We run visitor reception for museums and trade halls. We want a white, life-size humanoid robot that stands in the entrance, talks with people and gestures; it needn't walk.

1. Forty robots a year, at no more than 9,000 euros each, with their share of tooling.
2. Height 1,840 mm, with a human head, two arms and five-fingered hands.
3. A base no more than 620 mm across. Total mass no more than 55 kg, so that two people can lift it.
4. It speaks with a moving mouth, nods and turns its head, sees and hears. Its chest shows our 800 x 480 pages on the 7 inch touch monitor that we stock, with a frame of 198 x 139 mm.
5. At least 650 mm from shoulder to fingertip. An arm rises from its side to point straight ahead within 8 s. A hand holds 0.1 kg.
6. When the power fails or the stop button is pressed, the arms stay where they are. The stop leaves screen and speech running, and motion returns only when staff restart it.
7. Visitors will handle it. A pull of 50 N on the palm of an outstretched arm, or a push of 100 N on the head, breaks nothing. A closing elbow presses a trapped hand with no more than 140 N.
8. Among crowds it mustn't tip when pushed at shoulder height with a fifth of its weight. The halls allow M10 floor anchors.
9. Indoors and dry, eight hours a day, from a 230 V socket, rated at 200 W.
10. An arm or the head comes off for repair without soldering.
11. The maker is a small robot builder with machining, welding, several kinds of 3D printer, painting and an electronics bench. Its suppliers do casting, forging, moulding and forming of plastics, sheet metal, extrusion, gear cutting, springs, plating and circuit boards.

---

**Standing still among people who push**

Nothing has to walk, so I leave out leg joints. Two steel posts carry the torso, and hollow legs stand round them as a skin. Load-bearing leg shells would save the posts, but then every error in a moulded leg would tilt the robot.

Each post is a 40 x 2 mm tube, 999 mm long, welded to turned ends. My sum of all pieces comes to about 48 kg. A fifth of that weight is 95 N. At shoulder height, 1,454 mm, it puts 47.5 N x 1.41 m = 67 N m on the foot of each tube, or 31 MPa.

The base is a laser-cut steel disc, 550 x 12 mm and 22 kg, which keeps the weight low. Its pads reach an estimated 235 mm behind the centre of mass, so a straight backward push tips the free-standing robot at 476 N x 0.235 / 1.454 = 77 N. That isn't enough. A 620 mm disc adds 6 kg, which uses up nearly all the mass allowance, and in the same place still reaches only 0.27 / 1.454 = 0.19 of the weight. Centred under the robot it would barely pass. Since the halls allow anchors, I keep 550 mm and drill three 11 mm anchor holes.

Legs and pelvis are rotomoulded in nylon, with 3 mm walls. At forty a year the simple moulds suit the price, and life-size legs are slow to print. Such parts vary in length, so each post takes none to six 2 mm shims, and foam lies between the pelvis and the steel waist plate.

**Arms that stay up without power**

With the arm straight out and 0.1 kg in the hand, I estimate 6.9 N m at the shoulder's swing and 9.3 N m at its sideways lift. A large hobby servo gives 2.42 N m, so it needs a reduction. Geared joint motors with brakes would do it, but eight of them would take too much of the price. I use hobby servos behind reductions that lock themselves.

Swing and arm twist each get a worm set: a single-start worm of module 2 and a wheel of 27 teeth. The lead angle is 4.8 degrees, which holds while friction exceeds tan 4.8° x cos 20° = 0.08. Greased steel on bronze should give 0.10 or more. With friction at 0.15 the efficiency is about 0.34, and the output is 2.42 x 27 x 0.34 = 22 N m, against a stated peak of 20.

A locked worm passes every pull on the hand to its teeth. With 50 N on the palm, 0.65 m out, plus the arm's weight, the wheel sees 39 N m, or 1,450 N at its 27 mm pitch radius. One tooth loaded at its tip then bears 6 x 1,450 x 4.5 / (14 x 4.16²) = 160 MPa. Printed nylon breaks at about 48 MPa. So the rim is hobbed aluminium bronze, which yields near 280 MPa, and the worm is turned from C45. Only the rim is bronze: its six claws drive a printed hub, whose 17 mm bore passes the arm's wires. The worm's 608 bearing is the weak point: the same 1,450 N pushes it endwise, against a static rating of 1,370 N, of which catalogues advise half or less in that direction.

Lift, elbow and nod have a range of 85 degrees or less, so a screw and nut can drive them and fit along the limb. The printed screw is 18 mm across with a lead of 8 mm. It runs dry, and its lead angle of 9 degrees lies under a friction angle of about 14. At stall it pulls about 700 N. The lift's lever shrinks as the arm rises. At 70 degrees it would be 33 mm, where the servo's rating gives 9 N m against the 9.3 needed, so the lift ends at 62 degrees, on 38 mm. There the stalled servo makes 27 N m, and on the elbow's shortest lever of 22 mm it makes 15. Needle bearings on both sides of the servo's disc lead pull and push into the cradle, so neither loads the servo's shaft.

The two plates of each shoulder sit on 12 mm aluminium dowels through the spine. Screws alone would let them creep round in the plastic. The upper arm's beams are dowelled in the same way.

**Five fingers in a thin hand**

A standard servo is 40 x 20 x 37 mm, and the palm is 20 mm thick. Five servos therefore stand in each forearm. Each winds a closing line and pays out an opening one. Steel Bowden housings lead the lines through the hollow wrist gear, so wrist roll doesn't change their length. Screwed adjusters take up slack. The wrist turns through 20:11 teeth.

The head turns on two ball bearings through a 24:16 spur pair, and a standard servo moves the jaw. Each eye holds a camera and each ear a speaker.

**Skins, wires and the order of building**

Most mechanism parts are printed in nylon powder, which allows hollow and undercut shapes without tools; many pin bores are reamed afterwards. The waist and torso blocks and the arm beams are mostly filament-printed ABS. Chest and back are vacuum formed in gloss ABS, with 3 mm walls. That asks for draft and a seam at the side; the monitor asks for a flat land.

Mains voltage goes no further than an earthed steel box between the feet, with a bought 24 V, 200 W supply. A 24 V lead climbs the right leg. Two converters feed 6 V to a servo board behind each shoulder. A whole-arm gesture takes 12.5 A a side, so both arms draw 150 W, which leaves room for the computer. With every joint at its rated torque the servos would want over 210 W. With the converters' losses and the computer, that is about the supply's whole peak of 260 W, which it gives only for seconds. The stop button drops a relay that feeds only the servos, and the relay stays off until the start button is pressed.

Building runs upward:
- Weld the posts and bolt them to the base, fit the foot box, and draw the lead through the legs as they go down over the posts.
- Shim, then bolt on the waist plate, waist and torso frame.
- Join the shoulder plates round their pistons; add neck, head and arms.
- Fit computer and boards, then the covers.

Arm wires run through the worm wheels' bores and past the elbow's pin. Their plugs pass too, so the loom can be drawn out and the arm taken off.

**What holds, and what I still doubt**

- Height: met, 1,840 mm. Base: met, 550 mm of the 620 allowed.
- Mass: about 48 kg by sum, under 55; to be weighed.
- Speech, head motion, cameras, microphones and the stocked monitor: provided for. The chest's window of 186 x 127 mm laps the monitor's 198 x 139 mm frame by 6 mm all round.
- Reach: met, 56 + 234 + 278 + 193 = about 760 mm against 650.
- Pointing ahead: 90 degrees at 15 degrees/s is 6 s; to be timed.
- Payload of 0.1 kg: not shown yet. The swing's estimated 6.9 N m is within its rated 8. The lift needs 9.3 against 9 x 38.4 / 33.4 = 10.3 N m, and holding still takes hardly any current. That margin is about a tenth on an estimated weight, so the arm must be weighed and the sum redone, with elbow, wrist and grip.
- Arms stay up: expected from the lead angles; to be tested on run-in gears. Wrist and fingers have no such lock and may slacken. This stays open: they need a lock too, or the buyer must agree that they may give.
- Stop and restart: met by the relay circuit.
- 50 N on the palm: missed. The sum holds for the wheel's teeth, at 160 MPa against 280, but the worm's bearing is loaded beyond catalogue advice. Dowels, printed hubs and pistons still need their sums. The worm's push must go to thrust bearings on both sides of the servo's disc, as in the pistons, and the case must close round them. Their 20 mm bore doesn't pass the worm's 28 mm thread, so the flange must become a piece of its own, and its joint to the worm is to be worked out. Then the whole arm is to be tested.
- 100 N on the head: missed from the side, and to be tested from elsewhere. A shove on the side of the face turns the head against its servo, and the printed neck teeth are the weak spot. A clutch at the neck pinion must slip before they break, and catch again in one place only, since the servo alone measures the head's turn. A stop must spare the head's wires, and the clutch's torque is to be worked out.
- Trapped hand: missed while only a program guards it. Beyond 60 degrees the board reopens the elbow at 1.8 A, an estimated 100 N. This must be set with a force gauge, and it is no certified safety function. The stop button leaves a closed elbow closed, which is the price of self-locking. A second cut-off, apart from the board's program, must keep the press under 140 N, and the pin between piston and forearm must become one that staff can draw by hand without power; its pull under load is to be tested.
- Tipping: missed when free-standing, at 77 N against 95. Among visitors it must stand bolted down. Bolted down, the front anchors need only about 60 N between them; the floor fixing is to be tested on site.
- 230 V: met by the supply's input. 200 W: missed at full load, since it is the supply's output rating; the socket gives somewhat more, and peaks pass it for seconds. The boards must cap the servos' current so that the socket's draw keeps to 200 W.
- Eight hours a day: to be tested, chiefly for wear of the dry screws.
- Repair without soldering: met, since every servo, camera and speaker has a plug.
- 9,000 euros: not costed. Hobby servos, printed parts and simple moulds serve it, but all pieces, labour and the share of tooling must be priced before release.

Some poses bring an arm into the chest or face. The controller has to keep out of them.

The model that follows doesn't have the elbow's cut-off and draw pin, the worms' thrust bearings, the neck's clutch and stop, a lock for wrist and fingers, or the cap on mains draw. They hold up its release.

design.py (build123d, millimetres) builds the pieces and their assembly, and ends with product, the parts list, where each made piece names the folder of its shop programs. Part 1 of 5:

FILE: design.py
"""Life-size humanoid reception robot: a printed, servo-driven upper body on rigid mannequin legs."""
import math
from bisect import bisect
from contextlib import contextmanager
from functools import cache
from itertools import accumulate, groupby

from build123d import *


ADD, CUT, KEEP = Mode.ADD, Mode.SUBTRACT, Mode.INTERSECT
X, Y, Z = Vector(1, 0, 0), Vector(0, 1, 0), Vector(0, 0, 1)
CENTRE = [(0, 0)]

# Fits and fasteners
LEAD_IN, BACKLASH, RUN, PUSH, PRESS = 0.5, 0.25, 0.3, 0.2, 0.03  # printed seats push or run; only reamed ones are pressed
SMALL, STUBBY, SHORT, LIGHT, HEAVY, LONG = (2.2, 6.5), (2.9, 6.5), (2.9, 9.5), (2.9, 13), (3.9, 16), (3.9, 22)  # tapping screws: diameter, length
WELL_D = 7  # round the head of a 2.9 screw
PIN_D, FINGER_PIN_D, ROD_PIN_D, JAW_PIN_D, UNDERSIZE = 8, 3, 6, 4, 0.045  # grooved pins; the fingers' seats are printed under size
PIN_PLAY, PIN_FLAT, KEY_SEAT = 0.05, (1, 6), 8.5  # keyed pins run in reamed holes; their flat's depth and length; from their axis to the key screw's head
KEYED_PINS = {"Hinge": (60, 27.5), "Neck": (24, 4.5)}  # length, and the tapped cross hole's distance from the plain end
DOWELS = {"Frame": (12, 6, 16, 1.6), "Arm": (8, 4, 12, 1)}  # tapped at both ends: diameter, thread, the screws' length, the washers' thickness
DOWEL_FIT, DOWEL_BOND, DOWEL_NIP = 0.03, 0.1, 0.2  # play in the reamed plates, room for epoxy in the block between, each end's depth under its plate
FOAM, FOAM_GAP = (90, 6, 4.5), 3  # foam tape, squeezed by a third
WHEEL_BEARING, WORM_BEARING, NECK_BEARING = (40, 44, 52, 7), (8, 12.5, 22, 7), (25, 28.8, 37, 7)  # 6808, 608, 6805: bore, land, outside, width
THRUST_BEARING = (20, 35, 4)  # needle cage AXK 2035 between two washers AS 2035: bore, outside, height

POSE = {"left": ((3, -1, -4, 69, 38), (2, 2, 8, 2, 4)), "right": ((3, 0, 8, 43, 43), (24, 14, 26, 19, 20))}
ARM_RANGES = ((0, 62), (-30, 150), (-70, 70), (0, 85), (0, 99))  # beyond 62 the lift's lever gets too short for its servo's rating
FINGER_RANGE, THUMB_RANGE, FLAP_RANGE = 80, 60, {"ring": 8, "little": 14}
NOD_RANGE, TURN_RANGE, JAW_RANGE, SERVO_RANGE = 20, 60, 12, (-1, 181)

# Base and leg posts
BASE_D, BASE_T, BASE_Y, BASE_CHAMFER, PAD_H, PADS = 550, 12, -36, 0.5, 4, 12
ANCHOR_D, ANCHOR_PCD, ANCHOR_ANGLES = 11, 440, (90, 240, 300)  # among crowds it is bolted down by three M10 floor anchors
POST, TUBE_D, TUBE_WALL = (100, 16), 40, 2
SHIM_T, SHIMS = 2, 3  # none to six on each post, to suit legs that come out of their moulds up to 7 short or long
FOOT_D, FOOT_H, FOOT_PCD, FOOT_THREAD, PLUG_H, SPIGOT_H, POST_PLAY = 48, 24, 30, 15, 12, 16, 1
POST_SPIGOT_D = TUBE_D - 2 * TUBE_WALL - 0.3
KNEE_WAY, WAIST_WAY, WAY_D, DOWEL_D = (103, -22), (-30, 10), 14, 18  # holes for the supply lead

# Foot box, about the middle of its floor
BOX_AT, BOX_W, BOX_D, BOX_H, BOX_T = (3, -19), 110, 82, 80, 1  # as deep as the supply and its terminals need
SUPPLY, SUPPLY_BACK = (103.4, 40, 62), 4  # the cased 4 x 2 inch size, on its long edge; the y of its terminals
BOX_LIPS, BOX_WINDOW, HOOD_BACK_Z = (14, 40), (-20, 36, 18, 60), 29
BOX_GLAND, BOX_SWITCH, BOX_BUSH, EARTH_STUD, HOOD_STUD = (-8, 17), (24, 17), (17, 24), (-30, 22), (-20, 64)
BOX_VENT, BOX_VENTS, CLINCH_HOLE, STUD_SEAT, LUG_T = (2, 26), [(x, 58) for x in range(-6, 43, 6)], 4.2, 3.7, 0.8
BOX_SIDE_H, BOX_RELIEF, GLAND_HOLE, BUSH_HOLE, SWITCH_HOLE, STRAP_T = 78.5, 3, 12.2, 10, (19.2, 12.9), 3

# Giant servo (HS-805BB) about its output, z = 0 on top of the lugs; standard servo (MG996R), z = 0 under the lugs
GIANT_W, GIANT_CASE, GIANT_LUGS, GIANT_HOLES, GIANT_Z = 30, (-51, 15), (-59.5, 23.5), (-55.5, 19.5), (-46.4, 11.2)
DISC_D, DISC_T, DISC_Z, DISC_PCD = 40, 5, 22.4, 34
DISC_PILOT, DISC_GRIP = (7.8, 2), 1.9  # what stands in the disc's recess; what lies under the heads of its short screws
GIANT_SPLINE, GIANT_SPLINE_Z, DISC_FLOAT = (10, 9, 15), (14.1, 17.7), 0.5  # outside, root, teeth; the disc's end play on it
SERVO_W, SERVO_CASE, SERVO_LUGS, SERVO_HOLES, SERVO_Z = 20, (-30.2, 10.1), (-36.9, 16.7), (-34.3, 14.2), (-26.6, 10)
SPLINE_D, SPLINE_ROOT, SPLINE_TEETH, SPLINE_Z = 5.9, 5.3, 25, (12.3, 16.3)  # the 25T servo spline
HORN_D, HORN_Z, HORN_PCD, HORN_HUB = 20, (15, 17.5), 13, (22.6, 21.7)  # its round horn; diameter and top of the hubs that sit on it

# Worm box about its wheel, output toward -z
WORM_MODULE, WORM_D, WHEEL_TEETH, WHEEL_SHIFT, WHEEL_W, WHEEL_BORE = 2, 24, 27, 0.5, 14, 17  # steel on bronze, in plain grease; a lead of 4.8 degrees locks it
WHEEL_ROOT, WHEEL_TURN, WORM_BACKLASH = 0.6, 180, 0.35  # the radius in the teeth's roots; the wheel's turn on its link
WORM_LEAD, WORM_ROOT, WORM_TIP = math.pi * WORM_MODULE, WORM_D - 2.5 * WORM_MODULE, WORM_D + 2 * WORM_MODULE
WORM_L, WORM_NECK, WORM_FILLET, WORM_COLLAR, JOURNAL_L = 16, 13, 1, 11.4, 6.7  # the thread's length at full depth; the collar bears on the 608's inner ring
WORM_TAP = (4, 3.3, 11, 15)  # M4 in the journal: thread, core, and their depths
CLAWS, CLAW_D, CLAW_H, CLAW_GAP = 6, 48, 5, 10  # the wheel's claws stand between lugs of its hub, and drive it
WORM_X, WORM_FACE_Y, THRUST_Y = -WORM_D / 2 - WORM_MODULE * (WHEEL_TEETH / 2 + WHEEL_SHIFT), 31, -19
CASE_T, LID_T, CASE_HALF, HUB_Z, HUB_COLLAR, LID_BEARING_Z = 23, 17, 37, -26, 43.2, 8
DOG_W, DOG_H, DOG_TAPER, DOG_BORE = 9, 4, 8, 22  # four wedge dogs take the torque from the hub; its screws draw their flanks tight
RING_POT, PIN_POT, POT_H = (24, 38, 29), (PIN_D, 22, 15), 5.5  # hollow potentiometers: bore, outside, reach of the ear

# Screw piston about its trunnions. It runs dry, so that 14 degrees of friction lock its lead of 9
SCREW_D, SCREW_ROOT, SCREW_LEAD, SCREW_L, NUT_D, NUT_BORE, NUT_L, NUT_THREAD = 18, 13, 8, 76, 24, 19, 90, 16
TRUNNION_D, TRUNNION_Z, CRADLE_HALF, CHEEK, PLATE_T = 10, 7.5, 20, 20.5, 6
THRUST_PLATE, END_PLAY = (19, 41, 37, 2), 0.1  # bore, outside, across its flats, thickness; the screw's play between its two bearings
PUSH_RACE_Z, PULL_RACE_Z, DOWEL_L = DISC_Z - DISC_T - THRUST_BEARING[2], DISC_Z + 4.5, 2 * (CHEEK + PLATE_T - DOWEL_NIP)

# Waist and torso frame
WAIST_PLATE_T, BAND_T, BAND_TOP, BELLY_Z, WASHER_Z, PEDESTAL_HALF = 8, 10, 1075, 1130, 1135.6, 60
SLEEVE_D, SLEEVE_WALL, SLEEVE_L, WASHER_D = 10, 1.5, WASHER_Z - BAND_TOP + BAND_T, 18  # the waist bolts are drawn tight on steel sleeves
WAIST_WINDOW, WAIST_WINDOW_R = PEDESTAL_HALF, 8  # half the window that lightens the plate under the pedestal, and passes the supply lead
WAIST_BOLTS = [(85, -10), (85, 34), (-85, 34), (-85, -10)]
FRAME_Y, FEED_TIE, TRAY_TIE = 40, (-32, 1124), (92, 1204)
FRONT_TIES = {"front": (70, 1325), "stem": (52, 1385), "rib": (55, 1472)}
BACK_TIES = {"back": (70, 1325), "side": (110, 1395), "top": (110, 1478), "feed": (46, 1335), "serial": (56, 1358), "post": (25.5, 1488)}
FRONT_Y, BACK_Y = FRAME_Y - CHEEK - PLATE_T, FRAME_Y + CHEEK + PLATE_T
SPINE_HALF, SPINE_TOP, SPINE_DOWELS, PLATE_TOP, WEB_T = 38, 1363, [(27, 1312), (27, 1352)], 1515, 11
LIFT, LIFT_LEVER, LIFT_TRUNNION = (144, 1504), (46, 150), (102, 1360)  # hinge (x, z); lever's length and angle
LUG_D, LUG_RIB, LUG_ROOT = 24, 4.5, [(114, 1481), (123, 1493), (131, 1493), (131, 1526), (112, 1537), (94, 1537), (78, 1515)]  # the lugs that carry an arm
SERVO_BOARD, SERVO_BOARD_AT, POWER_BOARD, POWER_BOARD_Z = (72, 96), (69, 1428), (120, 62), 1176
BOARD_T, BOARD_INSET, BOARD_Y, TRAY_Y = 1.6, 4.5, 72.1, 64.5
CONVERTER_AT, STOP_Z, STOP_Y, COMPUTER_Z, SENSOR_Z = (66, 1244), 1262, 120, 1225, 1093
START_Z, LENS_Z, SENSOR_HALF, MICROPHONE, STERNUM_TIE = 1286, 1082, 16, (9.7, 4.5), (26, -50, 1432)  # the lens looks out between band and hem

# Arm: heights of its axes, and its distance from the middle
SWING_X, SWING_Z, ARM_X, TWIST_Z, UPPER_L = 141, 1454, 230, 1398, 234
ELBOW_LEVER, ELBOW_TRUNNION = (40, 235), (-18, -101)  # lever's length and angle from +y; trunnion (y, z) below the twist wheel
CAP_X, CAP_W, CAP_H, CAP_HALF, BEAM_TIES = -54, 80, 74, 24, (-92, -178)
HEAD_DOWELS, SPACER_DOWELS = [(-22.5, -38.5), (22.5, -38.5)], [(18, -136), (16, -199)]  # y, z
SPACER = [(9, -125), (30, -125), (30, -198), (24, -210), (-2, -210), (-2, -142)]
COVER_WALL, BED_Y, LID_Z, COLLAR_Z, WRIST_Z = 2.5, -2, (-219, -40), -225, -278
COLLAR_FLAT = 28  # from the axis to the two flats in the collar, between which the forearm's bulkhead goes
ROOT_GUSSET = [(33, -44), (41, -69), (48, -100)]  # x, z: the inside of the forearm shell's rims, from the elbow's bulkhead down
ROOT_Y, ROOT_Z = 8, -48  # the step by which that bulkhead deepens behind the servo bed
LID_WELLS = [(39, -88, -20), (24, -209, -27.5)]  # x and z of the lid's screws; the y at which each well's outer wall ends in a land
WRIST_MODULE, WRIST_TEETH, WRIST_SERVO_Z = 1.25, (20, 11), -228
FINGER_SERVOS = [(13, -63, 0, 9), (23.5, -119, 0, 0), (0, -138, 180, 9), (-23.5, -119, 0, 0), (-13, -63, 0, 9)]  # thumb to little: x, z, turn, pad
GUIDE_X = [(21, 15.5), (21, 15.5), (10, -10), (-21, -15.5), (-21, -15.5)]  # each digit's closing and opening line; the pads lift them over the other pulleys
TENDON_R, TENDON_LEVER, GUIDE_Z, BED_TIE, PLUGS_Z, KEEL_H = 5, 7.4, (-174, -165), (-28, -76), -183, 20
LINE_D, HOUSING_D, HOUSING_SEAT = 0.8, 1.8, 3  # braid in close-wound stainless Bowden housing with a PTFE liner; how deep its ends sit
FERRULE, ADJUSTER, ADJUSTER_PILOT, ADJUSTER_OUT = (3.5, 4), (4, 10, 5.5, 5), 3.4, 1  # diameter, length; thread, its length, head, its height; 4 more can be screwed out
PULLEY_GROOVES = ((11.7, 15.5), (8.6, 19.5))  # radius and z; the closing line cuts across each hinge, and travels further than the opening one

# Hand about the wrist, palm toward -y
PALM_HALF, WRIST_BOLT_Z, WRIST_SHAFT_D, HAND_TILT = 10, -12, 24, 16
FINGER_W, FINGER_R, TONGUE_W, PHALANX_L, TIP_L = 17, 8, 8, (38, 26), 28
FORK_FLOOR, POCKET_FLOOR, STOP_GAP = 7.8, 10.2, 0.05  # from a hinge to the face that its stops land on
KNUCKLES = {"index": (30, -103, 12), "middle": (8, -108, 0), "ring": (-16, -103, -9), "little": (-41, -86, -20)}  # x, z, spread
FLAP_AT, FLAP_TURN, FLAP_KNUCKLES = (-33, -31), 55, {"little": (9, 23), "ring": (34, 48)}
THUMB_AT, THUMB_KNUCKLE = (31, -47), (25, -13, 52)
HAND_BOLTS = {"Thumb": (38, 33), "Palm": (54, 28.5), "Wrist": (44, 6)}  # length, and the cross screw's distance from the head

# Neck and head mechanism
NECK_Y, NECK_D, NOD_Z, NOD_TRUNNION_Z, YOKE_TIE = 10, 34, 1642, 1425, (26, 26, 1644)
ROD_TOP, ROD_FOOT, ROD_D, ROD_DEPTH, FORK_NUT_Z = (39, 1650), (57, 1548), 11, 14, 1478
SADDLE_HALF, SADDLE_TAB = 19, 10  # the column's foot reaches over the nod screw to the back plates
NECK_MODULE, NECK_TEETH, NECK_GEAR_W, NECK_KEY_H, DECK_Z, TURN_DISC_Z = 1.5, (24, 16), 16, 13, 1692, 1718
NECK_END_ROOM = 0.5  # between the upper bearing and the gear; the head's weight keeps it down on the yoke's shoulder
JAW, JAW_SERVO_X, MOUTH_Z, SKULL_Y, SKULL_Z, THROAT_D = (-32, 1704), 20, 1632, -8, 1660, 120
JAW_BACK, JAW_THROAT, JAW_SLOPE_Z = -22, -58, (1648, 1606)  # its rear edge slopes from cheek to throat, and clears the neck's column and rods with the mouth open and the head bowed and turned
EYE, EYE_R, EYE_LUG, EAR, EAR_D = (33, -65, 1717), 14, 18, (66, 24, 1712), 60

# Legs and pelvis
FLOOR_Z, KNEE_Z, WAIST_Z, KNEE_POINT, LEG_WALL = PAD_H + BASE_T, 604, 1054, 385, 3
PLATE_Z = WAIST_Z + FOAM_GAP  # the posts carry the plate; the hollow legs may grow and shrink under it
TUBE_L, HEEL_WAY = PLATE_Z - FLOOR_Z - FOOT_H - PLUG_H - SHIMS * SHIM_T, (BOX_AT[1] + BOX_BUSH[0], FLOOR_Z + BOX_BUSH[1])
SHIN = ((-60, 63, 163, -148, 71, 2.6), (FLOOR_Z, 60, 166, -150, 74, 2.6), (28, 58, 168, -151, 76, 2.6), (44, 59, 167, -136, 75, 2.6), (60, 60, 164, -106, 73, 2.5),
        (82, 61, 160, -66, 69, 2.4), (104, 63, 157, -40, 66, 2.3), (135, 66, 154, -28, 64, 2.3), (227, 65, 157, -30, 68, 2.3),
        (316, 54, 163, -38, 82, 2.2), (380, 38, 169, -45, 92, 2.1), (430, 39, 168, -50, 88, 2.1), (486, 49, 161, -56, 68, 2.3),
        (550, 49, 163, -63, 62, 2.3), (KNEE_Z, 44, 172, -68, 66, 2.3))
THIGH = ((KNEE_Z, 44, 172, -68, 66, 2.3), (658, 35, 178, -76, 73, 2.3), (700, 25, 181, -81, 79, 2.3), (766, 21, 183, -86, 86, 2.3),
         (828, 19, 175, -87, 93, 2.3), (890, 16, 160, -86, 103, 2.3), (945, 2, 148, -86, 104, 2.35), (975, -24, 138, -86, 101, 2.4),
         (998, -56, 128, -87, 96, 2.45), (1028, -108, 130, -89, 92, 2.5), (WAIST_Z, -131, 131, -90, 90, 2.5))
SHIN_BUMPS = [(106, 535, 30, 32, 6), (112, 270, 16, 110, 4)]
THIGH_BUMPS = [(106, 800, 34, 110, 8), (62, 672, 22, 42, 6), (152, 700, 18, 60, 4), (96, 940, 36, 32, 5), (88, 992, 36, 26, -10), (-12, 895, 40, 62, 15)]

# Chest and back
SEAM_Y, SHELL_WALL, SHELL_DRAFT, HEM_Z = 20, 3, 2.6, 1128
CHEST = ((1035, -154, 154, -124, 106, 3.05, SEAM_Y), (1130, -160, 160, -127, 114, 3.2, SEAM_Y), (1210, -163, 163, -128, 120, 3.4, SEAM_Y),
         (1280, -165, 165, -127, 124, 3.5, SEAM_Y), (1345, -162, 162, -125, 126, 3.8, SEAM_Y), (1405, -162, 162, -121, 126, 4.2, SEAM_Y),
         (1445, -162, 162, -115, 126, 4.4, SEAM_Y), (1475, -162, 162, -103, 124, 4.5, SEAM_Y), (1497, -162, 162, -84, 121, 4.5, SEAM_Y),
         (1516, -161, 161, -58, 114, 4.5, SEAM_Y), (1532, -146, 146, -40, 103, 4.2, SEAM_Y), (1548, -112, 112, -26, 86, 3.6, SEAM_Y),
         (1560, -70, 70, -12, 60, 3, SEAM_Y), (1575, -48, 48, -5, 48, 2.4, SEAM_Y), (1600, -36, 36, 0, 40, 2, SEAM_Y))
SCREEN_W, SCREEN_H, SCREEN_Y, SCREEN_Z, SCREEN_LAP = 198, 139, -130, 1217, 6
HEM = [(0, 1089), (40, 1092), (72, 1108), (112, 1113), (142, HEM_Z), (230, HEM_Z), (230, 1000)]  # x, z
NECKLINE = [(40, 1524), (88, 1560), (88, 1620)]
ARMHOLE = [(-44, 1350), (-44, 1496), (-12, 1521), (76, 1521), (105, 1482), (105, 1385), (30, 1325)]  # y, z
HEM_R, NECKLINE_R, ARMHOLE_R, WINDOW_R, STOP_WELL_D, VENT = 40, 12, 14, 7, 64, (48, 9)
MICROPHONE_HOLES, CHEST_SEAM, SEAM_W, SEAM_DEPTH = [(0, 1440), (0, 1454)], (1447, 30), 1.5, 0.5  # a seam's height, and its angle each way
VENTS = [(x, z) for x in (-62, 62) for z in (1390, 1410, 1430, 1450)]

# Head
HEAD = ((1582, -12, 12, -36, -14, 2), (1591, -18, 18, -52, -10, 2), (1595, -24, 24, -69, -5, 2.1), (1600, -32, 32, -80, 2, 2.1),
        (1610, -42, 42, -85, 16, 2.2), (1628, -52, 52, -86, 44, 2.3), (1652, -62, 62, -86, 73, 2.4), (1680, -69, 69, -85, 92, 2.5),
        (1715, -74, 74, -85, 102, 2.5), (1752, -75, 75, -85, 104, 2.4), (1783, -71, 71, -79, 98, 2.3), (1809, -60, 60, -65, 84, 2.2),
        (1828, -43, 43, -44, 62, 2.1), (1838, -21, 21, -17, 35, 2), (1840, -7, 7, 0, 18, 2))
BROW_SEAM = (1752, 45)
NOSE = ((1658, 13, 0), (1664, 14, 7), (1672, 13, 19), (1680, 10.5, 21), (1696, 8.5, 13), (1716, 7.5, 5), (1730, 9, 2), (1745, 10, 0))  # z, half width, rise
FACE_BUMPS = [(31, 1718, 19, 12, -6), (33, 1717, 14, 9, 4), (32, 1738, 24, 7, 3), (46, 1684, 17, 16, 4), (14, 1671, 6, 6, 6),
              (0, 1638, 21, 5, 6), (0, 1626, 19, 5, 6), (0, 1634, 30, 20, 3), (0, 1617, 20, 4, -2), (0, 1605, 19, 9, 4), (46, 1645, 14, 16, -2)]

# Upper arm below the twist wheel, and forearm below the elbow
CROOK_Z, CROOK_SLOPE, BICEPS_SLOT = -192, (-24, 4), (24, -34, -48, 2)  # the covers' hem in front, and where it falls to the cheeks; x, ends and width
UPPER_ARM = ((-210, -41, 41, -52, 42, 2.8), (CROOK_Z, -41, 41, -52, 42, 2.6), (-160, -43, 43, -55, 48, 2.5), (-115, -46, 46, -56, 53, 2.5),
             (-70, -45, 45, -52, 52, 2.5), (-40, -44, 44, -47, 47, 2.6), (-24.5, -39, 39, -41, 41, 2.8))
FOREARM = ((WRIST_Z, -31, 31, -35, 29, 2.4), (COLLAR_Z, -33.5, 33.5, -41, 35, 2.4), (-195, -36.5, 36.5, -40, 38, 2.3), (-150, -44, 44, -42, 44, 2.3),
           (-100, -48, 48, -45, 48, 2.3), (-60, -44, 44, -41, 45, 2.3), (-34, -36, 36, -34, 37, 2.3))


# ---------------------------------------------------------------- Features

def across(axis, at):
    """The sketch plane square to an axis. Its coordinates are (y, z) for x, (x, z) for y and (x, y) for z."""
    return {"x": Plane.YZ.offset(at), "y": Plane.XZ.offset(-at), "z": Plane.XY.offset(at)}[axis]


def push(sketch, axis, start, end, mode):
    extrude(sketch.sketch, amount=(start - end) if axis == "y" else (end - start), dir=across(axis, 0).z_dir, mode=mode)


def block(x0, x1, y0, y1, z0, z1, mode=ADD):
    with Locations(((x0 + x1) / 2, (y0 + y1) / 2, (z0 + z1) / 2)):
        Box(abs(x1 - x0), abs(y1 - y0), abs(z1 - z0), mode=mode)


def boss(axis, spots, d, start, end, mode=ADD):
    with BuildSketch(across(axis, start)) as sketch:
        with Locations(*spots):
            Circle(d / 2)
    push(sketch, axis, start, end, mode)


def bore(axis, spots, d, start, end):
    boss(axis, spots, d, start, end, CUT)


def slab(axis, outline, start, end, r=0, mode=ADD):
    """An extruded polygon, its corners rounded by r."""
    area = sum(a[0] * b[1] - a[1] * b[0] for a, b in zip(outline, [*outline[1:], outline[0]]))
    with BuildSketch(across(axis, start)) as sketch:
        Polygon(*(outline if area > 0 else outline[::-1]), align=None)
        if r:
            fillet(sketch.vertices(), r)
    push(sketch, axis, start, end, mode)


def link(axis, a, b, width, start, end, mode=ADD):
    """A bar or slot with round ends about a and b."""
    with BuildSketch(across(axis, start)) as sketch:
        with Locations(((a[0] + b[0]) / 2, (a[1] + b[1]) / 2)):
            SlotCenterToCenter(math.dist(a, b), width, rotation=math.degrees(math.atan2(b[1] - a[1], b[0] - a[0])))
    push(sketch, axis, start, end, mode)


def turned(profile, at=Location(), mode=ADD):
    """A profile of (radius, z) revolved about the z axis of at."""
    with BuildPart(mode=Mode.PRIVATE) as round_body:
        with BuildSketch(Plane.XZ):
            Polygon(*profile, align=None)
        revolve(axis=Axis.Z)
    add(round_body.part.moved(at), mode=mode)


def seat(d, floor, mouth, at=Location()):
    """A bore along z with a lead-in at its mouth."""
    lead = math.copysign(LEAD_IN, mouth - floor)
    turned([(0, floor), (d / 2, floor), (d / 2, mouth - lead), (d / 2 + LEAD_IN, mouth), (0, mouth)], at, CUT)


def rect(u0, u1, v0, v1):
    return [(u0, v0), (u1, v0), (u1, v1), (u0, v1)]


def both(spots):
    """Spots and their mirror images; a half outline becomes a whole one."""
    return [*spots, *[(-s[0], *s[1:]) for s in spots[::-1] if s[0]]]


def polar(r, angle, about=(0, 0)):
    return about[0] + r * math.cos(math.radians(angle)), about[1] + r * math.sin(math.radians(angle))


def circle_of(r, count, first=0):
    return [polar(r, first + 360 * k / count) for k in range(count)]


def facing(point, way):
    """A place at point whose z axis looks along way."""
    return Plane(point, z_dir=way).location


def other_hand(piece):
    with BuildPart() as mirrored:
        add(piece.mirror(Plane.YZ))
    return mirrored.part


def gear_outline(module, teeth, shift=0.0, turn=0.0):
    """Involute teeth of 20 degrees, one of them on the x axis before the turn."""
    pitch, angle = module * teeth / 2, math.radians(20)
    base, root, tip = pitch * math.cos(angle), pitch + (shift - 1.25) * module, pitch + (shift + 1) * module
    roll = lambda r: math.tan(a := math.acos(min(base / r, 1))) - a
    half = lambda r: math.degrees((module * (math.pi / 2 + 2 * shift * math.tan(angle)) - BACKLASH) / (2 * pitch) + roll(pitch) - roll(r))
    radii = [root + (tip - root) * f for f in (0, 0.3, 0.55, 0.8, 1)]
    flanks = [[(*polar(r, turn + 360 * k / teeth + side * half(r)), 0) for r in radii[::-side]] for k in range(teeth) for side in (-1, 1)]
    lands = [Edge.make_line(a[-1], b[0]) for a, b in zip(flanks, [*flanks[1:], flanks[0]])]
    return Face(Wire([edge for flank, land in zip(flanks, lands) for edge in (Edge.make_spline([Vector(p) for p in flank]), land)]))


def spur(module, teeth, z0, z1, shift=0.0, turn=0.0):
    extrude(Pos(0, 0, z0) * gear_outline(module, teeth, shift, turn), amount=z1 - z0, dir=(0, 0, 1))


@cache
def threaded_bar(d, root, lead, crest, foot, z0, z1):
    """A right-hand trapezoidal thread, crest and foot wide at tip and root. Its groove crosses +x at z = 0."""
    top, floor = (lead - crest) / 2, (lead - foot) / 2
    over = top + (top - floor) * 0.4 / (d - root)
    section = Face(Wire.make_polygon([(root / 2, 0, -floor), (d / 2 + 0.2, 0, -over), (d / 2 + 0.2, 0, over), (root / 2, 0, floor)]))
    groove = Solid.sweep(section, Wire([Edge.make_helix(lead, lead / 2, d / 2)]), is_frenet=True)
    with BuildPart() as bar:
        with Locations(Pos(0, 0, (z0 + z1) / 2) * Rot(0, 0, 50)):
            Cylinder(d / 2, z1 - z0)
        for k in range(math.floor(2 * z0 / lead) - 1, math.ceil(2 * z1 / lead) + 1):
            add(Pos(0, 0, k * lead / 2) * Rot(0, 0, 180 * k) * groove, mode=CUT)
    return bar.part


# ---------------------------------------------------------------- Sculpted bodies
# A row is (z, x0, x1, y0, y1, n): the section's extent, and how full it is (2 an ellipse, 4 nearly square).
# A seventh size is the y of its widest line.

def row_at(rows, z):
    """The row at height z, on curves that pass through the given rows and never overshoot them."""
    k = max(0, min(sum(r[0] <= z for r in rows), len(rows) - 1) - 1)
    rate = lambda j: [(v - u) / (rows[j + 1][0] - rows[j][0]) for u, v in zip(rows[j], rows[j + 1])]
    slope = lambda j: [2 * p * q / (p + q) if p * q > 0 else 0 for p, q in zip(rate(max(j - 1, 0)), rate(min(j, len(rows) - 2)))]
    h = rows[k + 1][0] - rows[k][0]
    t = (z - rows[k][0]) / h
    return [(1 + 2 * t) * (1 - t) ** 2 * a + t * (1 - t) ** 2 * h * p + t * t * (3 - 2 * t) * b + t * t * (t - 1) * h * q
            for a, b, p, q in zip(rows[k], rows[k + 1], slope(k), slope(k + 1))]


def skin_point(row, angle, relief=None):
    """The point of a row's outline at an angle from +x; relief moves it by the muscles or features there."""
    z, x0, x1, y0, y1, n, mid = (*row, (row[3] + row[4]) / 2)[:7]
    c, s = polar(1, angle)
    reach = (abs(c) ** n + abs(s) ** n) ** (-1 / n)
    x, y = (x0 + x1 + (x1 - x0) * c * reach) / 2, mid + (y1 - mid if s > 0 else mid - y0) * s * reach
    return Vector(*(relief(x, y, z) if relief else (x, y)), z)


@cache
def levels(rows, relief, count, z0, z1):
    """Heights at even steps along the body's profile."""
    heights = [z0 + (z1 - z0) * k / 600 for k in range(601)]
    fine = [[skin_point(row_at(rows, z), angle, relief) for angle in (0, 90, 180, 270)] for z in heights]
    run = [0, *accumulate(max((q - p).length for p, q in zip(a, b)) for a, b in zip(fine, fine[1:]))]
    spots = [(bisect(run, s := run[-1] * k / count) - 1, s) for k in range(1, count)]
    return [z0, *(heights[i] + (heights[i + 1] - heights[i]) * (s - run[i]) / (run[i + 1] - run[i]) for i, s in spots), z1]


def faired(points):
    """Lays the first and the last nine points on plain curves, so that a surface runs out true at its edges."""
    points, stay = list(points), range(0, 9, 2)
    for _ in range(2):
        for k in range(1, 9, 2):
            points[k] = sum((points[i] * math.prod((k - j) / (i - j) for j in stay if j != i) for i in stay), Vector())
        points.reverse()
    return points


@cache
def body(rows, wall=0.0, relief=None, steps=(16, 24), seam=90, crowd=0, past=(0, 0)):
    """A smooth solid lofted through the rows, longer than they are by past. With wall, the room inside it.
    steps: stations along and round it; crowd draws those round it toward the side opposite the seam."""
    z0, z1, rings = rows[0][0] - past[0], rows[-1][0] + past[1], []
    angles = [seam + 360 * k / steps[1] + polar(crowd, 360 * k / steps[1])[1] for k in range(steps[1] + 1)]
    for z in levels(rows, relief, steps[0], z0, z1):
        row, below, above = row_at(rows, z), row_at(rows, z - 1), row_at(rows, z + 1)
        ring = [skin_point(row, angle, relief) for angle in angles]
        for k, angle in enumerate(angles if wall else ()):
            along = skin_point(row, angle + 2, relief) - skin_point(row, angle - 2, relief)
            normal = along.cross(skin_point(above, angle, relief) - skin_point(below, angle, relief)).normalized()
            way = Vector(normal.X, normal.Y, normal.Z * ease(z, z0, z0 + 25) * ease(z, z1, z1 - 25))
            ring[k] -= way * (wall / way.dot(normal))
        rings.append(faired([*ring[:-1], ring[0]]))
    side = Face.make_surface_from_array_of_points([faired(line) for line in zip(*rings)], tol=0, min_deg=3, max_deg=3)
    return Solid(Shell([side, *(Face(Wire([rim])) for rim in side.edges() if (rim @ 0 - rim @ 1).length < 0.01)])).fix()


def ease(v, v0, v1):
    """Rises smoothly from 0 at v0 to 1 at v1."""
    t = min(max((v - v0) / (v1 - v0), 0), 1)
    return t * t * (3 - 2 * t)


def swell(bumps, x, z):
    """The height at (x, z) of bumps given as (x, z, width, height, rise)."""
    return sum(rise * math.exp(-((x - u) / w) ** 2 - ((z - v) / h) ** 2) for u, v, w, h, rise in bumps)


def shin_relief(x, y, z):
    """The knee's shield, which ends in a point on the shin, and the forefoot turned out."""
    shield = ease(z - KNEE_POINT - (abs(x - 108) / 5.2) ** 2, -14, 14) * ease(z, 590, 500)
    toe_out = ease(z, 130, 50) * (10 * ease(y, 20, -130) - 0.22 * (x - 112) * ease(y, -70, 60))
    return x + toe_out, y - (5 * shield + swell(SHIN_BUMPS, x, z)) * ease(y, 15, -25)


def thigh_relief(x, y, z):
    """The thigh's inner side spreads into the hips above the crotch; its front carries the muscles and the groin."""
    _, x0, x1, *_ = row_at(THIGH, z)
    inward = max((x0 + x1 - 2 * x) / (x1 - x0), 0)
    x -= inward ** 2 * (42 * ease(z, 812, 846) + 80 * ease(z, 826, 915)) * ease(z, 1030, 925)
    groin = 8 * math.exp(-((x - 22 - (z - 860) / 3) / 18) ** 2) * ease(z, 840, 940) * ease(z, 1025, 955)
    return x, y - (swell(THIGH_BUMPS, x, z) - groin) * ease(y, 0, -55) * ease(z, KNEE_Z, KNEE_Z + 40) * ease(z, WAIST_Z, WAIST_Z - 45)


def chest_relief(x, y, z):
    """Breast muscles over a crease that falls outward, a flat land round the screen, and draft from the seam."""
    front = ease(y, -20, -80)
    breast = 11 * ease(z + 0.2 * abs(x), 1322, 1352) * ease(z, 1465, 1365) * ease(abs(x), 175, 110) * (1 - 0.55 * math.exp(-(x / 11) ** 2))
    land = (1 - ease(abs(x), 100, 136) ** 2) * (1 - ease(abs(z - SCREEN_Z), 72, 104) ** 2) * front
    y -= breast * front
    lean = math.tan(math.radians(SHELL_DRAFT)) * (math.hypot(y - SEAM_Y, 4) - 4) / 160
    return x * (1 - lean), y + (SCREEN_Y - y) * land


def face_relief(x, y, z):
    """Nose, brows, eye sockets, cheeks, lips and chin."""
    _, half, rise = row_at(NOSE, min(max(z, NOSE[0][0]), NOSE[-1][0]))
    return x, y - (rise * math.exp(-abs(x / half) ** 2.4) + swell(both(FACE_BUMPS), x, z)) * ease(y, -20, -55)


def socket_relief(x, y, z):
    """The inside of the face follows its hollows only."""
    return x, y - swell([b for b in both(FACE_BUMPS) if b[4] < 0], x, z) * ease(y, -20, -55)


def seam_floor(rows, relief, z, spread):
    """The floor (x, y) of a level seam across the front of a body."""
    skin = [skin_point(row_at(rows, z), 270 + spread * k / 12, relief) for k in range(-12, 13)]
    return [(p.X, p.Y + SEAM_DEPTH) for p in skin]


def level_seam(rows, relief, z, spread, width=SEAM_W):
    floor = seam_floor(rows, relief, z, spread)
    with BuildSketch(across("z", z - width / 2)) as groove:
        with BuildLine():
            Spline(*floor)
            Polyline(floor[-1], (floor[-1][0], -200), (floor[0][0], -200), floor[0])
        make_face()
    extrude(groove.sketch, width, dir=Z, mode=CUT)


def shin_loft(wall=0):
    return body(SHIN, wall, shin_relief, (84, 40), past=(0, -wall))


def shin_body(wall=0):
    with BuildPart() as shin:
        add(shin_loft(wall))
        split(bisect_by=Plane.XY.offset(FLOOR_Z + wall))
    return shin.part


def thigh_body(wall=0):
    return body(THIGH, wall, thigh_relief, (64, 60), 180, past=(-wall, -wall))


def chest_body(wall=0):
    return body(CHEST, wall, chest_relief, (72, 72), 90, 22, (wall, wall))


def head_body(wall=0):
    return body(HEAD, wall, socket_relief, (36, 32), 90, 20, (-8, -7)) if wall else body(HEAD, 0, face_relief, (84, 56), 90, 38)


def arm_body(rows, wall=0):
    return body(rows, wall, past=(wall, wall))


# ---------------------------------------------------------------- Screw patterns: size, the point under the head, the way out

def pattern(size, way, points):
    return [(size, Vector(p), way) for p in points]


def moved(screws, place):
    return [(size, (place * Pos(p)).position, (place * Pos(way)).position - place.position) for size, p, way in screws]


def pilots(screws):
    for (d, length), point, way in screws:
        add(Solid.make_cylinder(round(0.79 * d, 1) / 2, length + 1, Plane(point, z_dir=-way)), mode=CUT)


def clearances(screws, sunk=0):
    """Clearance holes, and counterbores as deep as sunk over the heads."""
    for (d, length), point, way in screws:
        head = [(d + 0.6, 0), (d + 0.6, sunk), (0, sunk)] if sunk else [(0, 1)]
        turned([(0, -length), (d / 2 + 0.2, -length), (d / 2 + 0.2, 0 if sunk else 1), *head], facing(point, way), CUT)


def standoffs(screws, d, top, foot, mode=ADD):
    """Round posts on the screws' axes, from top to foot below their heads."""
    for _, point, way in screws:
        add(Solid.make_cylinder(d / 2, foot - top, Plane(point - way * top, z_dir=-way)), mode=mode)


@cache
def shell_screws(side, *spots):
    """Screws square to the chest (side -1) or the back (side 1) at (x, z) and its mirror image."""
    hits = [chest_body().find_intersection_points(Axis((x, side * 200, z), (0, -side, 0)))[0] for x, z in both(spots)]
    return [(LIGHT, point + normal * 0.05, normal) for point, normal in hits]


def board_holes(size):
    return [(u * (size[0] / 2 - BOARD_INSET), v * (size[1] / 2 - BOARD_INSET)) for u in (-1, 1) for v in (-1, 1)]


def board_screws(size):
    return pattern(SHORT, Z, [(x, y, BOARD_T) for x, y in board_holes(size)])


def pot_screw(size):
    return pattern(SMALL, Z, [(0, -size[2], 1.5)])


def frame(origin, y_dir, z_dir):
    return Plane(origin, x_dir=y_dir.cross(z_dir), z_dir=z_dir).location


def pin_place(kind, pot, span=(0, 0)):
    """A keyed pin in its link: at mid travel its flat holds the potentiometer in the middle of its track."""
    return pot * Rot(0, 0, sum(span) / 2) * Pos(0, 0, PIN_FLAT[1] - KEYED_PINS[kind][0])


def key_screw(kind, way):
    """The head of the screw that draws a keyed pin against its seat, about the pin."""
    return facing(way * KEY_SEAT + Z * KEYED_PINS[kind][1], way)


def key_hole(place):
    turned([(0, -KEY_SEAT), (1.7, -KEY_SEAT), (1.7, 0), (3.2, 0), (3.2, 15), (0, 15)], place, CUT)


# Where units sit in what carries them
WORM_SERVO = frame((WORM_X, WORM_FACE_Y + DISC_Z, 0), -X, -Y)
SWING_BOX = frame((SWING_X, 0, SWING_Z), Y, -X)
LIFT_TIE, SWING_TIE = frame((0, GIANT_CASE[1], -39), Z, Y), WORM_SERVO * frame((0, GIANT_CASE[0], -34), Z, -Y)
SWING_POT, TWIST_POT = (Pos(0, 0, LID_T) * Rot(0, 0, WHEEL_TURN + sum(span) / 2) for span in ARM_RANGES[1:3])  # mid track at mid travel
LIFT_POT = frame((LIFT[0], BACK_Y, LIFT[1]), X, Y)
ELBOW_POT = frame((CHEEK + PLATE_T, 0, -UPPER_L), -Z, X)
NOD_POT = frame((26, NECK_Y, NOD_Z), Vector(0, 1, -1).normalized(), X)
LIFT_PIN, NOD_PIN = pin_place("Hinge", LIFT_POT, ARM_RANGES[0]), pin_place("Neck", NOD_POT)
ELBOW_PIN = pin_place("Hinge", Pos(0, 0, UPPER_L) * ELBOW_POT, ARM_RANGES[3])
SOCKET_H = 7  # a servo's socket: its ways, and its mouth about the servo
SOCKETS = {"lift": (6, frame((0, GIANT_CASE[1] + SOCKET_H / 2, -15), Y, -Z)), "swing": (4, frame((0, GIANT_CASE[0] - SOCKET_H / 2, -15), -Y, -Z)),
           "twist": (4, frame(((GIANT_W + SOCKET_H) / 2, -18, -37), X, Z)), "elbow": (4, frame((0, GIANT_CASE[0] - SOCKET_H / 2, -28), -Y, -X)),
           "nod": (6, frame((0, GIANT_CASE[0] - SOCKET_H / 2, -38), -Y, Z)), "turn": (4, frame((-GIANT_W / 2 - SOCKET_H, -20, -38), Z, -X)),
           "jaw": (4, frame((0, -22, SERVO_Z[0] - SOCKET_H / 2), -Z, -Y))}
WRIST_SERVO = frame((0, -WRIST_MODULE * sum(WRIST_TEETH) / 2, WRIST_SERVO_Z), -Y, -Z)
BED_SERVOS = [frame((x, BED_Y - pad, z), Z, -Y) * Rot(0, 0, turn) for x, z, turn, pad in FINGER_SERVOS]
TURN_SERVO = frame((0, NECK_Y + NECK_MODULE * sum(NECK_TEETH) / 2, TURN_DISC_Z + DISC_Z), X, -Z)
JAW_SERVO = frame((JAW_SERVO_X, *JAW), -Z, X)
HAND = Pos(0, 0, WRIST_BOLT_Z) * Rot(HAND_TILT, 0, 0) * Pos(0, 0, -WRIST_BOLT_Z)
FLAP = Pos(FLAP_AT[0], 0, FLAP_AT[1]) * Rot(0, FLAP_TURN, 0)
BOLT_SEATS = {"Thumb": Pos(THUMB_AT[0], 0, THUMB_AT[1] + 18), "Palm": FLAP * frame((0, 0, 0), Y, -X), "Wrist": frame((-22, 0, WRIST_BOLT_Z), -Y, -X)}
EYE_SEATS = [frame(spot, Z, -Y) for spot in both([EYE])]
EAR_SEATS = [frame(spot, Y, way) for spot, way in zip(both([EAR]), (X, -X))]
SERVO_BOARD_SEAT = frame((SERVO_BOARD_AT[0], BOARD_Y, SERVO_BOARD_AT[1]), Z, Y)
SPINE, COMPUTER_SEAT = across("y", FRAME_Y).location, Pos(0, FRAME_Y - CHEEK, COMPUTER_Z)
POWER_BOARD_SEAT = frame((0, BOARD_Y, POWER_BOARD_Z), Z, Y)
CONVERTER_SEATS = [frame((x, TRAY_Y + 4, z), Z, Y) for x, z in both([CONVERTER_AT])]

GIANT_SCREWS = pattern(HEAVY, -Z, [(x, y, -4) for x in (9, -9) for y in GIANT_HOLES])
DISC_SCREWS = pattern(SHORT, Z, [(x, y, 4.5) for x, y in circle_of(DISC_PCD / 2, 4)])
SUNK_DISC_SCREWS = pattern(STUBBY, Z, [(x, y, DISC_GRIP) for x, y in circle_of(DISC_PCD / 2, 4)])  # heads and tips stay clear of the thrust bearings
HORN_SCREWS = pattern(SMALL, -Z, both([(HORN_PCD / 2, 0, HORN_Z[0])]))
SERVO_SCREWS = pattern(SHORT, Z, [(x, y, 2.5) for x in (5, -5) for y in SERVO_HOLES])
CASE_SCREWS = pattern(LIGHT, Z, [(26.5, 26.5, 4), (26.5, -26.5, 4), (-24, -30, 4), (-14.5, 32.5, 4)])
WALL_SCREWS = pattern(LIGHT, -Z, [(-60, y, -4) for y in (-27, -6, 15)])  # beyond the worm, so that case and lid bend as one
CASE_PEGS, PEG_D, PEG_SLOT = [(34, 0), (0, -34)], 3, 0.4  # the second stands in a slot that reaches this far toward the first, and away from it
HUB_SCREWS = pattern(LONG, -Z, [(x, y, HUB_Z - 4) for x, y in circle_of(14.5, 4, 45)])
CAP_SCREWS = [(SHORT, Vector(CAP_X + 7, s * CAP_HALF, z), Y * s) for s in (1, -1) for z in (LID_T + 9, LID_T + 56)]
BICEPS_SCREWS = pattern(LIGHT, -Y, both([(6, -42, -39)]))
TRICEPS_SCREWS = pattern(LIGHT, Y, [*both([(6, 42, -39)]), (0, 34, -165)])
BED_SCREWS = pattern(LIGHT, -Y, both([(35, BED_Y + 5, -74), (14, BED_Y + 5, -160)]))
LID_SCREWS = pattern(LIGHT, -Y, both([(x, BED_Y - 4, z) for x, z, _ in LID_WELLS]))
COLLAR_SCREWS = [(SHORT, Vector(*polar(r, angle), -238), Vector(*polar(1, angle))) for r, angle in ((36, -50), (36, -130), (31.5, 90))]
HAND_SCREWS = pattern(SHORT, Y, [(32, PALM_HALF + 2, -76), (-15, PALM_HALF + 2, -32.5)])
CROSS_SCREWS = {name: pattern(SHORT, Y, [(0, PALM_HALF - 2.5, -cross)]) for name, (_, cross) in HAND_BOLTS.items()}
SPACER_SPOTS, WEB_SPOTS = [(69, 1400), (69, 1494)], [(CHEEK + 6, 1376), (CHEEK + 6, 1448)]
BACK_PLATE_SCREWS = pattern(HEAVY, Y, [(x, BACK_Y, z) for x, z in SPACER_SPOTS + WEB_SPOTS])
SADDLE_SCREWS = pattern(HEAVY, Y, both([(32, BACK_Y, 1506), (44, BACK_Y, 1506)]))
COLUMN_SCREWS = pattern(HEAVY, -Y, both([(34, FRONT_Y - 8, 1490), (34, FRONT_Y - 8, 1507)]))
STERNUM_SCREWS = pattern(LIGHT, -Y, both([(39, FRONT_Y - 7, 1416), (39, FRONT_Y - 7, 1474)]))
PEDESTAL_SCREWS = pattern(HEAVY, Z, both([(53, -14, BELLY_Z + 6)]))
LUG_SCREWS = pattern(HEAVY, Y, [(96, -33.8, 1084), (102, -33.8, 1106)])
TRAY_SCREWS = pattern(SHORT, Y, both([(78, TRAY_Y - 0.4, 1190), (28, TRAY_Y - 0.4, 1220)]))
CONVERTER_SCREWS = pattern(LIGHT, Z, [(-26, -22, 6), (26, 22, 6)])
COMPUTER_SCREWS = pattern(LIGHT, -Y, both([(30, FRAME_Y - CHEEK - 2, COMPUTER_Z + dz) for dz in (-60, 60)]))
SENSOR_SCREWS = pattern(SHORT, -Y, both([(36, -56, SENSOR_Z + 11)]))
CLAMP_SPOTS = [(80, SCREEN_Z - 35), (80, SCREEN_Z + 35)]
BREAST_SPOTS, HEM_SPOT, BLADE_SPOT, LOIN_SPOT = ((20, 1435), (21, 1462), (130, 1445)), (12, 1118), (45, 1490), (82, 1156)
FACE_SCREWS = pattern(LIGHT, -Y, both([(29, -56, 1773), (56, -20, 1695)]))
SKULL_SCREWS = pattern(LIGHT, Y, both([(36, 64, 1698)]))
NECK_GEAR_SCREWS = pattern(SMALL, Z, [(0, NECK_Y + y, DECK_Z + NECK_KEY_H + 2) for y in (-9.75, 9.75)])
EYE_SCREW, EAR_SCREWS = pattern(SHORT, Z, [(0, EYE_LUG, -9.5)]), pattern(SHORT, Z, [(0, y, 3.5) for y in (-25, 25)])
HOOD_BOLTS = [(x, side, z) for side, spot in ((-1, (40, 8)), (1, (42, 34))) for x, z in both([spot])]  # x, front or back, z
BOX_BOLTS, SUPPLY_BOLTS, STRAP_X = [(36, 16), (-8, 16)], both([(40, -16)]), 30

# ---------------------------------------------------------------- Bought parts

def make_tapping_screw(d, length):
    with BuildPart() as screw:
        turned([(0, -length), (0.1 * d, -length), (d / 2, 0.8 * d - length), (d / 2, 0), (0.95 * d, 0), (0.95 * d, 0.48 * d), (0.62 * d, 0.83 * d), (0, 0.83 * d)])
    return screw.part


def make_screw(d, length, head_d, head_h):
    with BuildPart() as screw:
        turned([(0, -length), (d / 2, -length), (d / 2, 0), (head_d / 2, 0), (head_d / 2, head_h), (0, head_h)])
    return screw.part


def make_foot_screw():
    with BuildPart() as screw:
        turned([(0, -25), (4, -25), (4, -4.96), (8.96, 0), (0, 0)])
    return screw.part


def make_nut(d, flats, height):
    with BuildPart() as nut:
        slab("z", circle_of(flats / math.sqrt(3), 6), 0, height)
        bore("z", CENTRE, d, 0, height)
    return nut.part


def make_pin(d, length, grooved, head=0):
    with BuildPart() as pin:  # the ridges beside its three grooves bite 0.1 into the seat, and aren't drawn
        boss("z", CENTRE, d, 0, length + head / 6)
        chamfer(pin.edges().filter_by(GeomType.CIRCLE), d / 10)
        for turn in (30, 150, 270):
            slab("z", [polar(0.42 * d, turn), polar(0.55 * d, turn - 8), polar(0.55 * d, turn + 8)], *grooved, mode=CUT)
        if head:
            boss("z", CENTRE, head, length, length + head / 6)
    return pin.part


def make_lock_nut():
    with BuildPart() as nut:
        add(make_nut(4, 7, 3.2))
        turned([(2, 3.2), (3.3, 3.2), (2.8, 5), (2, 5)])
    return nut.part


def make_clinch_nut():
    with BuildPart() as nut:
        turned([(1.5, -0.9), (CLINCH_HOLE / 2, -0.9), (CLINCH_HOLE / 2, 0), (3.15, 0), (3.15, 1.5), (1.5, 1.5)])
    return nut.part


def make_post_screw():
    with BuildPart() as screw:
        turned([(0, -30), (5, -30), (5, 0), (8.75, 0), (8.75, 0.8), (7.95, 2.2), (3.5, 5.5), (0, 5.5)])
    return screw.part


def make_dowel_screw(kind):
    _, d, length, _ = DOWELS[kind]
    return make_screw(d, length, 2 * d, {4: 3.1, 6: 4.6}[d])


def make_dowel_washer(kind):
    _, d, _, thickness = DOWELS[kind]
    return make_ring({4: 4.3, 6: 6.4}[d], 3 * d, thickness)


def housing_socket(mouth, tail):
    """The socket for a Bowden housing's end, and the line's hole beyond it."""
    bore("z", CENTRE, HOUSING_D + 0.1, mouth - HOUSING_SEAT, mouth)
    bore("z", CENTRE, LINE_D + 0.3, tail, mouth)


def make_ferrule():
    with BuildPart() as ferrule:
        boss("z", CENTRE, FERRULE[0], 0, FERRULE[1])
        housing_socket(FERRULE[1], 0)
    return ferrule.part


def make_adjuster():
    with BuildPart() as adjuster:
        add(make_screw(*ADJUSTER))
        housing_socket(ADJUSTER[3], -ADJUSTER[1])
        turned([(0, 0), (1.4, 0), (0.8, 0.7), (0.5, 2), (0, 2)], Pos(0, 0, -ADJUSTER[1]), CUT)  # bell mouth
    return adjuster.part


def make_foam_strip():
    with BuildPart() as strip:
        Box(*FOAM, align=(Align.CENTER, Align.CENTER, Align.MIN))
    return strip.part


def make_ring(inside, outside, height):
    with BuildPart() as ring:
        turned(rect(inside / 2, outside / 2, 0, height))
    return ring.part


def make_inner_ring(size):
    return make_ring(size[0], size[1], size[3])


def make_outer_ring(size):
    return make_ring(size[1] + 0.1, size[2], size[3])


def make_thrust_half():
    return make_ring(*THRUST_BEARING[:2], THRUST_BEARING[2] / 2 - 0.02)


def make_pad():
    with BuildPart() as pad:
        turned([(0, 0), (0, -PAD_H), (17, -PAD_H), (20, 0)])
    return pad.part


def make_giant_servo():
    with BuildPart() as case:
        slab("z", rect(-GIANT_W / 2, GIANT_W / 2, *GIANT_CASE), *GIANT_Z, r=2)
        slab("z", rect(-GIANT_W / 2, GIANT_W / 2, *GIANT_LUGS), -4, 0, r=2)
        boss("z", CENTRE, 18, GIANT_Z[1], 14)
        bore("z", CENTRE, 10.1, 2, 14)
        bore("z", [(p.X, p.Y) for _, p, _ in GIANT_SCREWS], 4.5, -4, 0)
    return case.part


def make_giant_shaft():
    with BuildPart() as shaft:
        boss("z", CENTRE, GIANT_SPLINE[0], 2.1, GIANT_SPLINE_Z[0])
        spline(*GIANT_SPLINE_Z, size=GIANT_SPLINE)
        bore("z", CENTRE, 3, 10, GIANT_SPLINE_Z[1])
    return shaft.part


def make_giant_disc():
    hub, socket_top = (z + DISC_FLOAT for z in GIANT_SPLINE_Z)
    with BuildPart() as disc:
        turned([(1.6, hub), (7, hub), (7, DISC_Z - DISC_T), (DISC_D / 2, DISC_Z - DISC_T), (DISC_D / 2, DISC_Z), (1.6, DISC_Z)])
        spline(hub, socket_top, CUT, GIANT_SPLINE)
        bore("z", circle_of(DISC_PCD / 2, 4), 2.3, DISC_Z - DISC_T, DISC_Z)
        bore("z", CENTRE, 8, DISC_Z - 3, DISC_Z)
    return disc.part


def make_servo():
    with BuildPart() as case:
        slab("z", rect(-SERVO_W / 2, SERVO_W / 2, *SERVO_CASE), *SERVO_Z, r=1.5)
        slab("z", rect(-9, 9, *SERVO_LUGS), 0, 2.5, r=2)
        boss("z", CENTRE, 13, SERVO_Z[1], 12)
        bore("z", CENTRE, SPLINE_D + 0.1, 4, 12)
        bore("z", [(p.X, p.Y) for _, p, _ in SERVO_SCREWS], 3.6, 0, 2.5)
    return case.part


def spline(z0, z1, mode=ADD, size=(SPLINE_D, SPLINE_ROOT, SPLINE_TEETH)):
    with BuildSketch(Plane.XY.offset(z0)) as section:
        Polygon(*[polar(size[k % 2] / 2, 90 + 180 * k / size[2]) for k in range(2 * size[2])], align=None)
    extrude(section.sketch, amount=z1 - z0, mode=mode)


def make_servo_shaft():
    with BuildPart() as shaft:
        boss("z", CENTRE, SPLINE_D, 4.1, SPLINE_Z[0] - 0.2)
        spline(SPLINE_Z[0] - 0.2, SPLINE_Z[1])
        bore("z", CENTRE, 3, 10, SPLINE_Z[1])
    return shaft.part


def make_horn():
    with BuildPart() as horn:
        turned([(1.6, SPLINE_Z[0]), (4.25, SPLINE_Z[0]), (4.25, HORN_Z[0]), (HORN_D / 2, HORN_Z[0]), (HORN_D / 2, HORN_Z[1]), (1.6, HORN_Z[1])])
        spline(*SPLINE_Z, CUT)
        bore("z", circle_of(HORN_PCD / 2, 4), 1.7, *HORN_Z)
    return horn.part


def make_servo_socket(ways):
    with BuildPart() as header:  # for a JST PA plug
        block(-ways - 2, ways + 2, -SOCKET_H / 2, SOCKET_H / 2, -SOCKET_H, 0)
        block(-ways - 1.1, ways + 1.1, -2.75, 2.75, -4.6, 0, CUT)
    return header.part


def make_pot(size):
    inside, outside, ear = size
    with BuildPart() as case:
        boss("z", CENTRE, outside, 0, POT_H)
        link("z", (0, 0), (0, -ear), 7, 0, 1.5)
        bore("z", CENTRE, inside + 4.1, 0, POT_H)
        bore("z", CENTRE, inside + 8.2, 1.95, 4.05)
        clearances(pot_screw(size))
    return case.part


def make_pot_rotor(size):
    with BuildPart() as rotor:
        turned(rect(size[0] / 2 + 0.03, size[0] / 2 + 2, 0.5, POT_H))
        turned(rect(size[0] / 2 + 1, size[0] / 2 + 4, 2, 4))  # the wiper's disc, shut in the case
        half = math.sqrt(size[0]) + 0.5
        block(-half, half, size[0] / 2 - PIN_FLAT[0], size[0] / 2 + 0.5, 0.5, POT_H)
    return rotor.part


SCREEN_SOCKETS = {"Picture": (45, 22, -37), "Touch": (-45, 22, -37)}
COMPUTER_SOCKETS = {"audio": ((0, -25.5, 52), Z), "left usb": ((24, -23.5, 52), Z), "right usb": ((-24, -23.5, 52), Z),
                    "Left serial": ((46, -17.5, 52), Z), "Right serial": ((-46, -17.5, 52), Z), "Presence": ((0, -27.5, -52), -Z),
                    "Picture": ((58, -21.5, 25), X), "Touch": ((-58, -21.5, 25), -X), "supply": ((58, -15.5, -25), X), "Hearing": ((0, -10, 52), Z)}


def socket_mouth(at, way):
    with Locations(facing(at, way)):
        Box(11.5, 5, 16, mode=CUT)


def make_screen():
    w, h = SCREEN_W / 2, SCREEN_H / 2
    with BuildPart() as screen:
        slab("y", rect(-w, w, -h, h), -6, 0, r=8)
        chamfer(screen.faces().sort_by(Axis.Y)[0].edges(), 2)
        slab("y", rect(SCREEN_LAP + 1 - w, w - SCREEN_LAP - 1, SCREEN_LAP + 1 - h, h - SCREEN_LAP - 1), 0, 22, r=8)
        slab("y", rect(-86, 86, -55, 55), -6, -5, r=2, mode=CUT)
        block(-77, 77, -5, -3.5, -43, 43, CUT)
        boss("y", [(91, z) for z in (8, 20, 32)], 5, -7, -6)
        bore("y", [(x, z - SCREEN_Z) for x, z in both(CLAMP_SPOTS)], 4, 14, 22)
        for at in SCREEN_SOCKETS.values():
            socket_mouth(at, Y)
    return screen.part


def make_screen_glass():
    with BuildPart() as glass:
        block(-77, 77, -4.5, -3.5, -43, 43)
    return glass.part


def make_computer():
    with BuildPart() as computer:
        slab("y", rect(-58, 58, -52, 52), -36, 0, r=6)
        slab("y", rect(-38, 38, -66, 66), -2, 0, r=4)
        for x in range(-42, 43, 12):
            block(x - 3, x + 3, -36, -31, -52, 52, CUT)
        for at, way in COMPUTER_SOCKETS.values():
            socket_mouth(at, way)
        clearances(moved(COMPUTER_SCREWS, COMPUTER_SEAT.inverse()))
    return computer.part


def make_converter():
    with BuildPart() as converter:
        block(-30, 30, -26.5, 26.5, 0, 6)
        for side in (1, -1):
            block(side * 18, side * 21, -17, 17, 6, 27)
            for y in range(-16, 17, 8):
                block(side * 21, side * 30, y - 1, y + 1, 6, 27)
            block(-10, 10, side * 18, side * 26.5, 6, 18)
        turned(rect(5, 12, 6, 20))
        clearances(CONVERTER_SCREWS)
    return converter.part
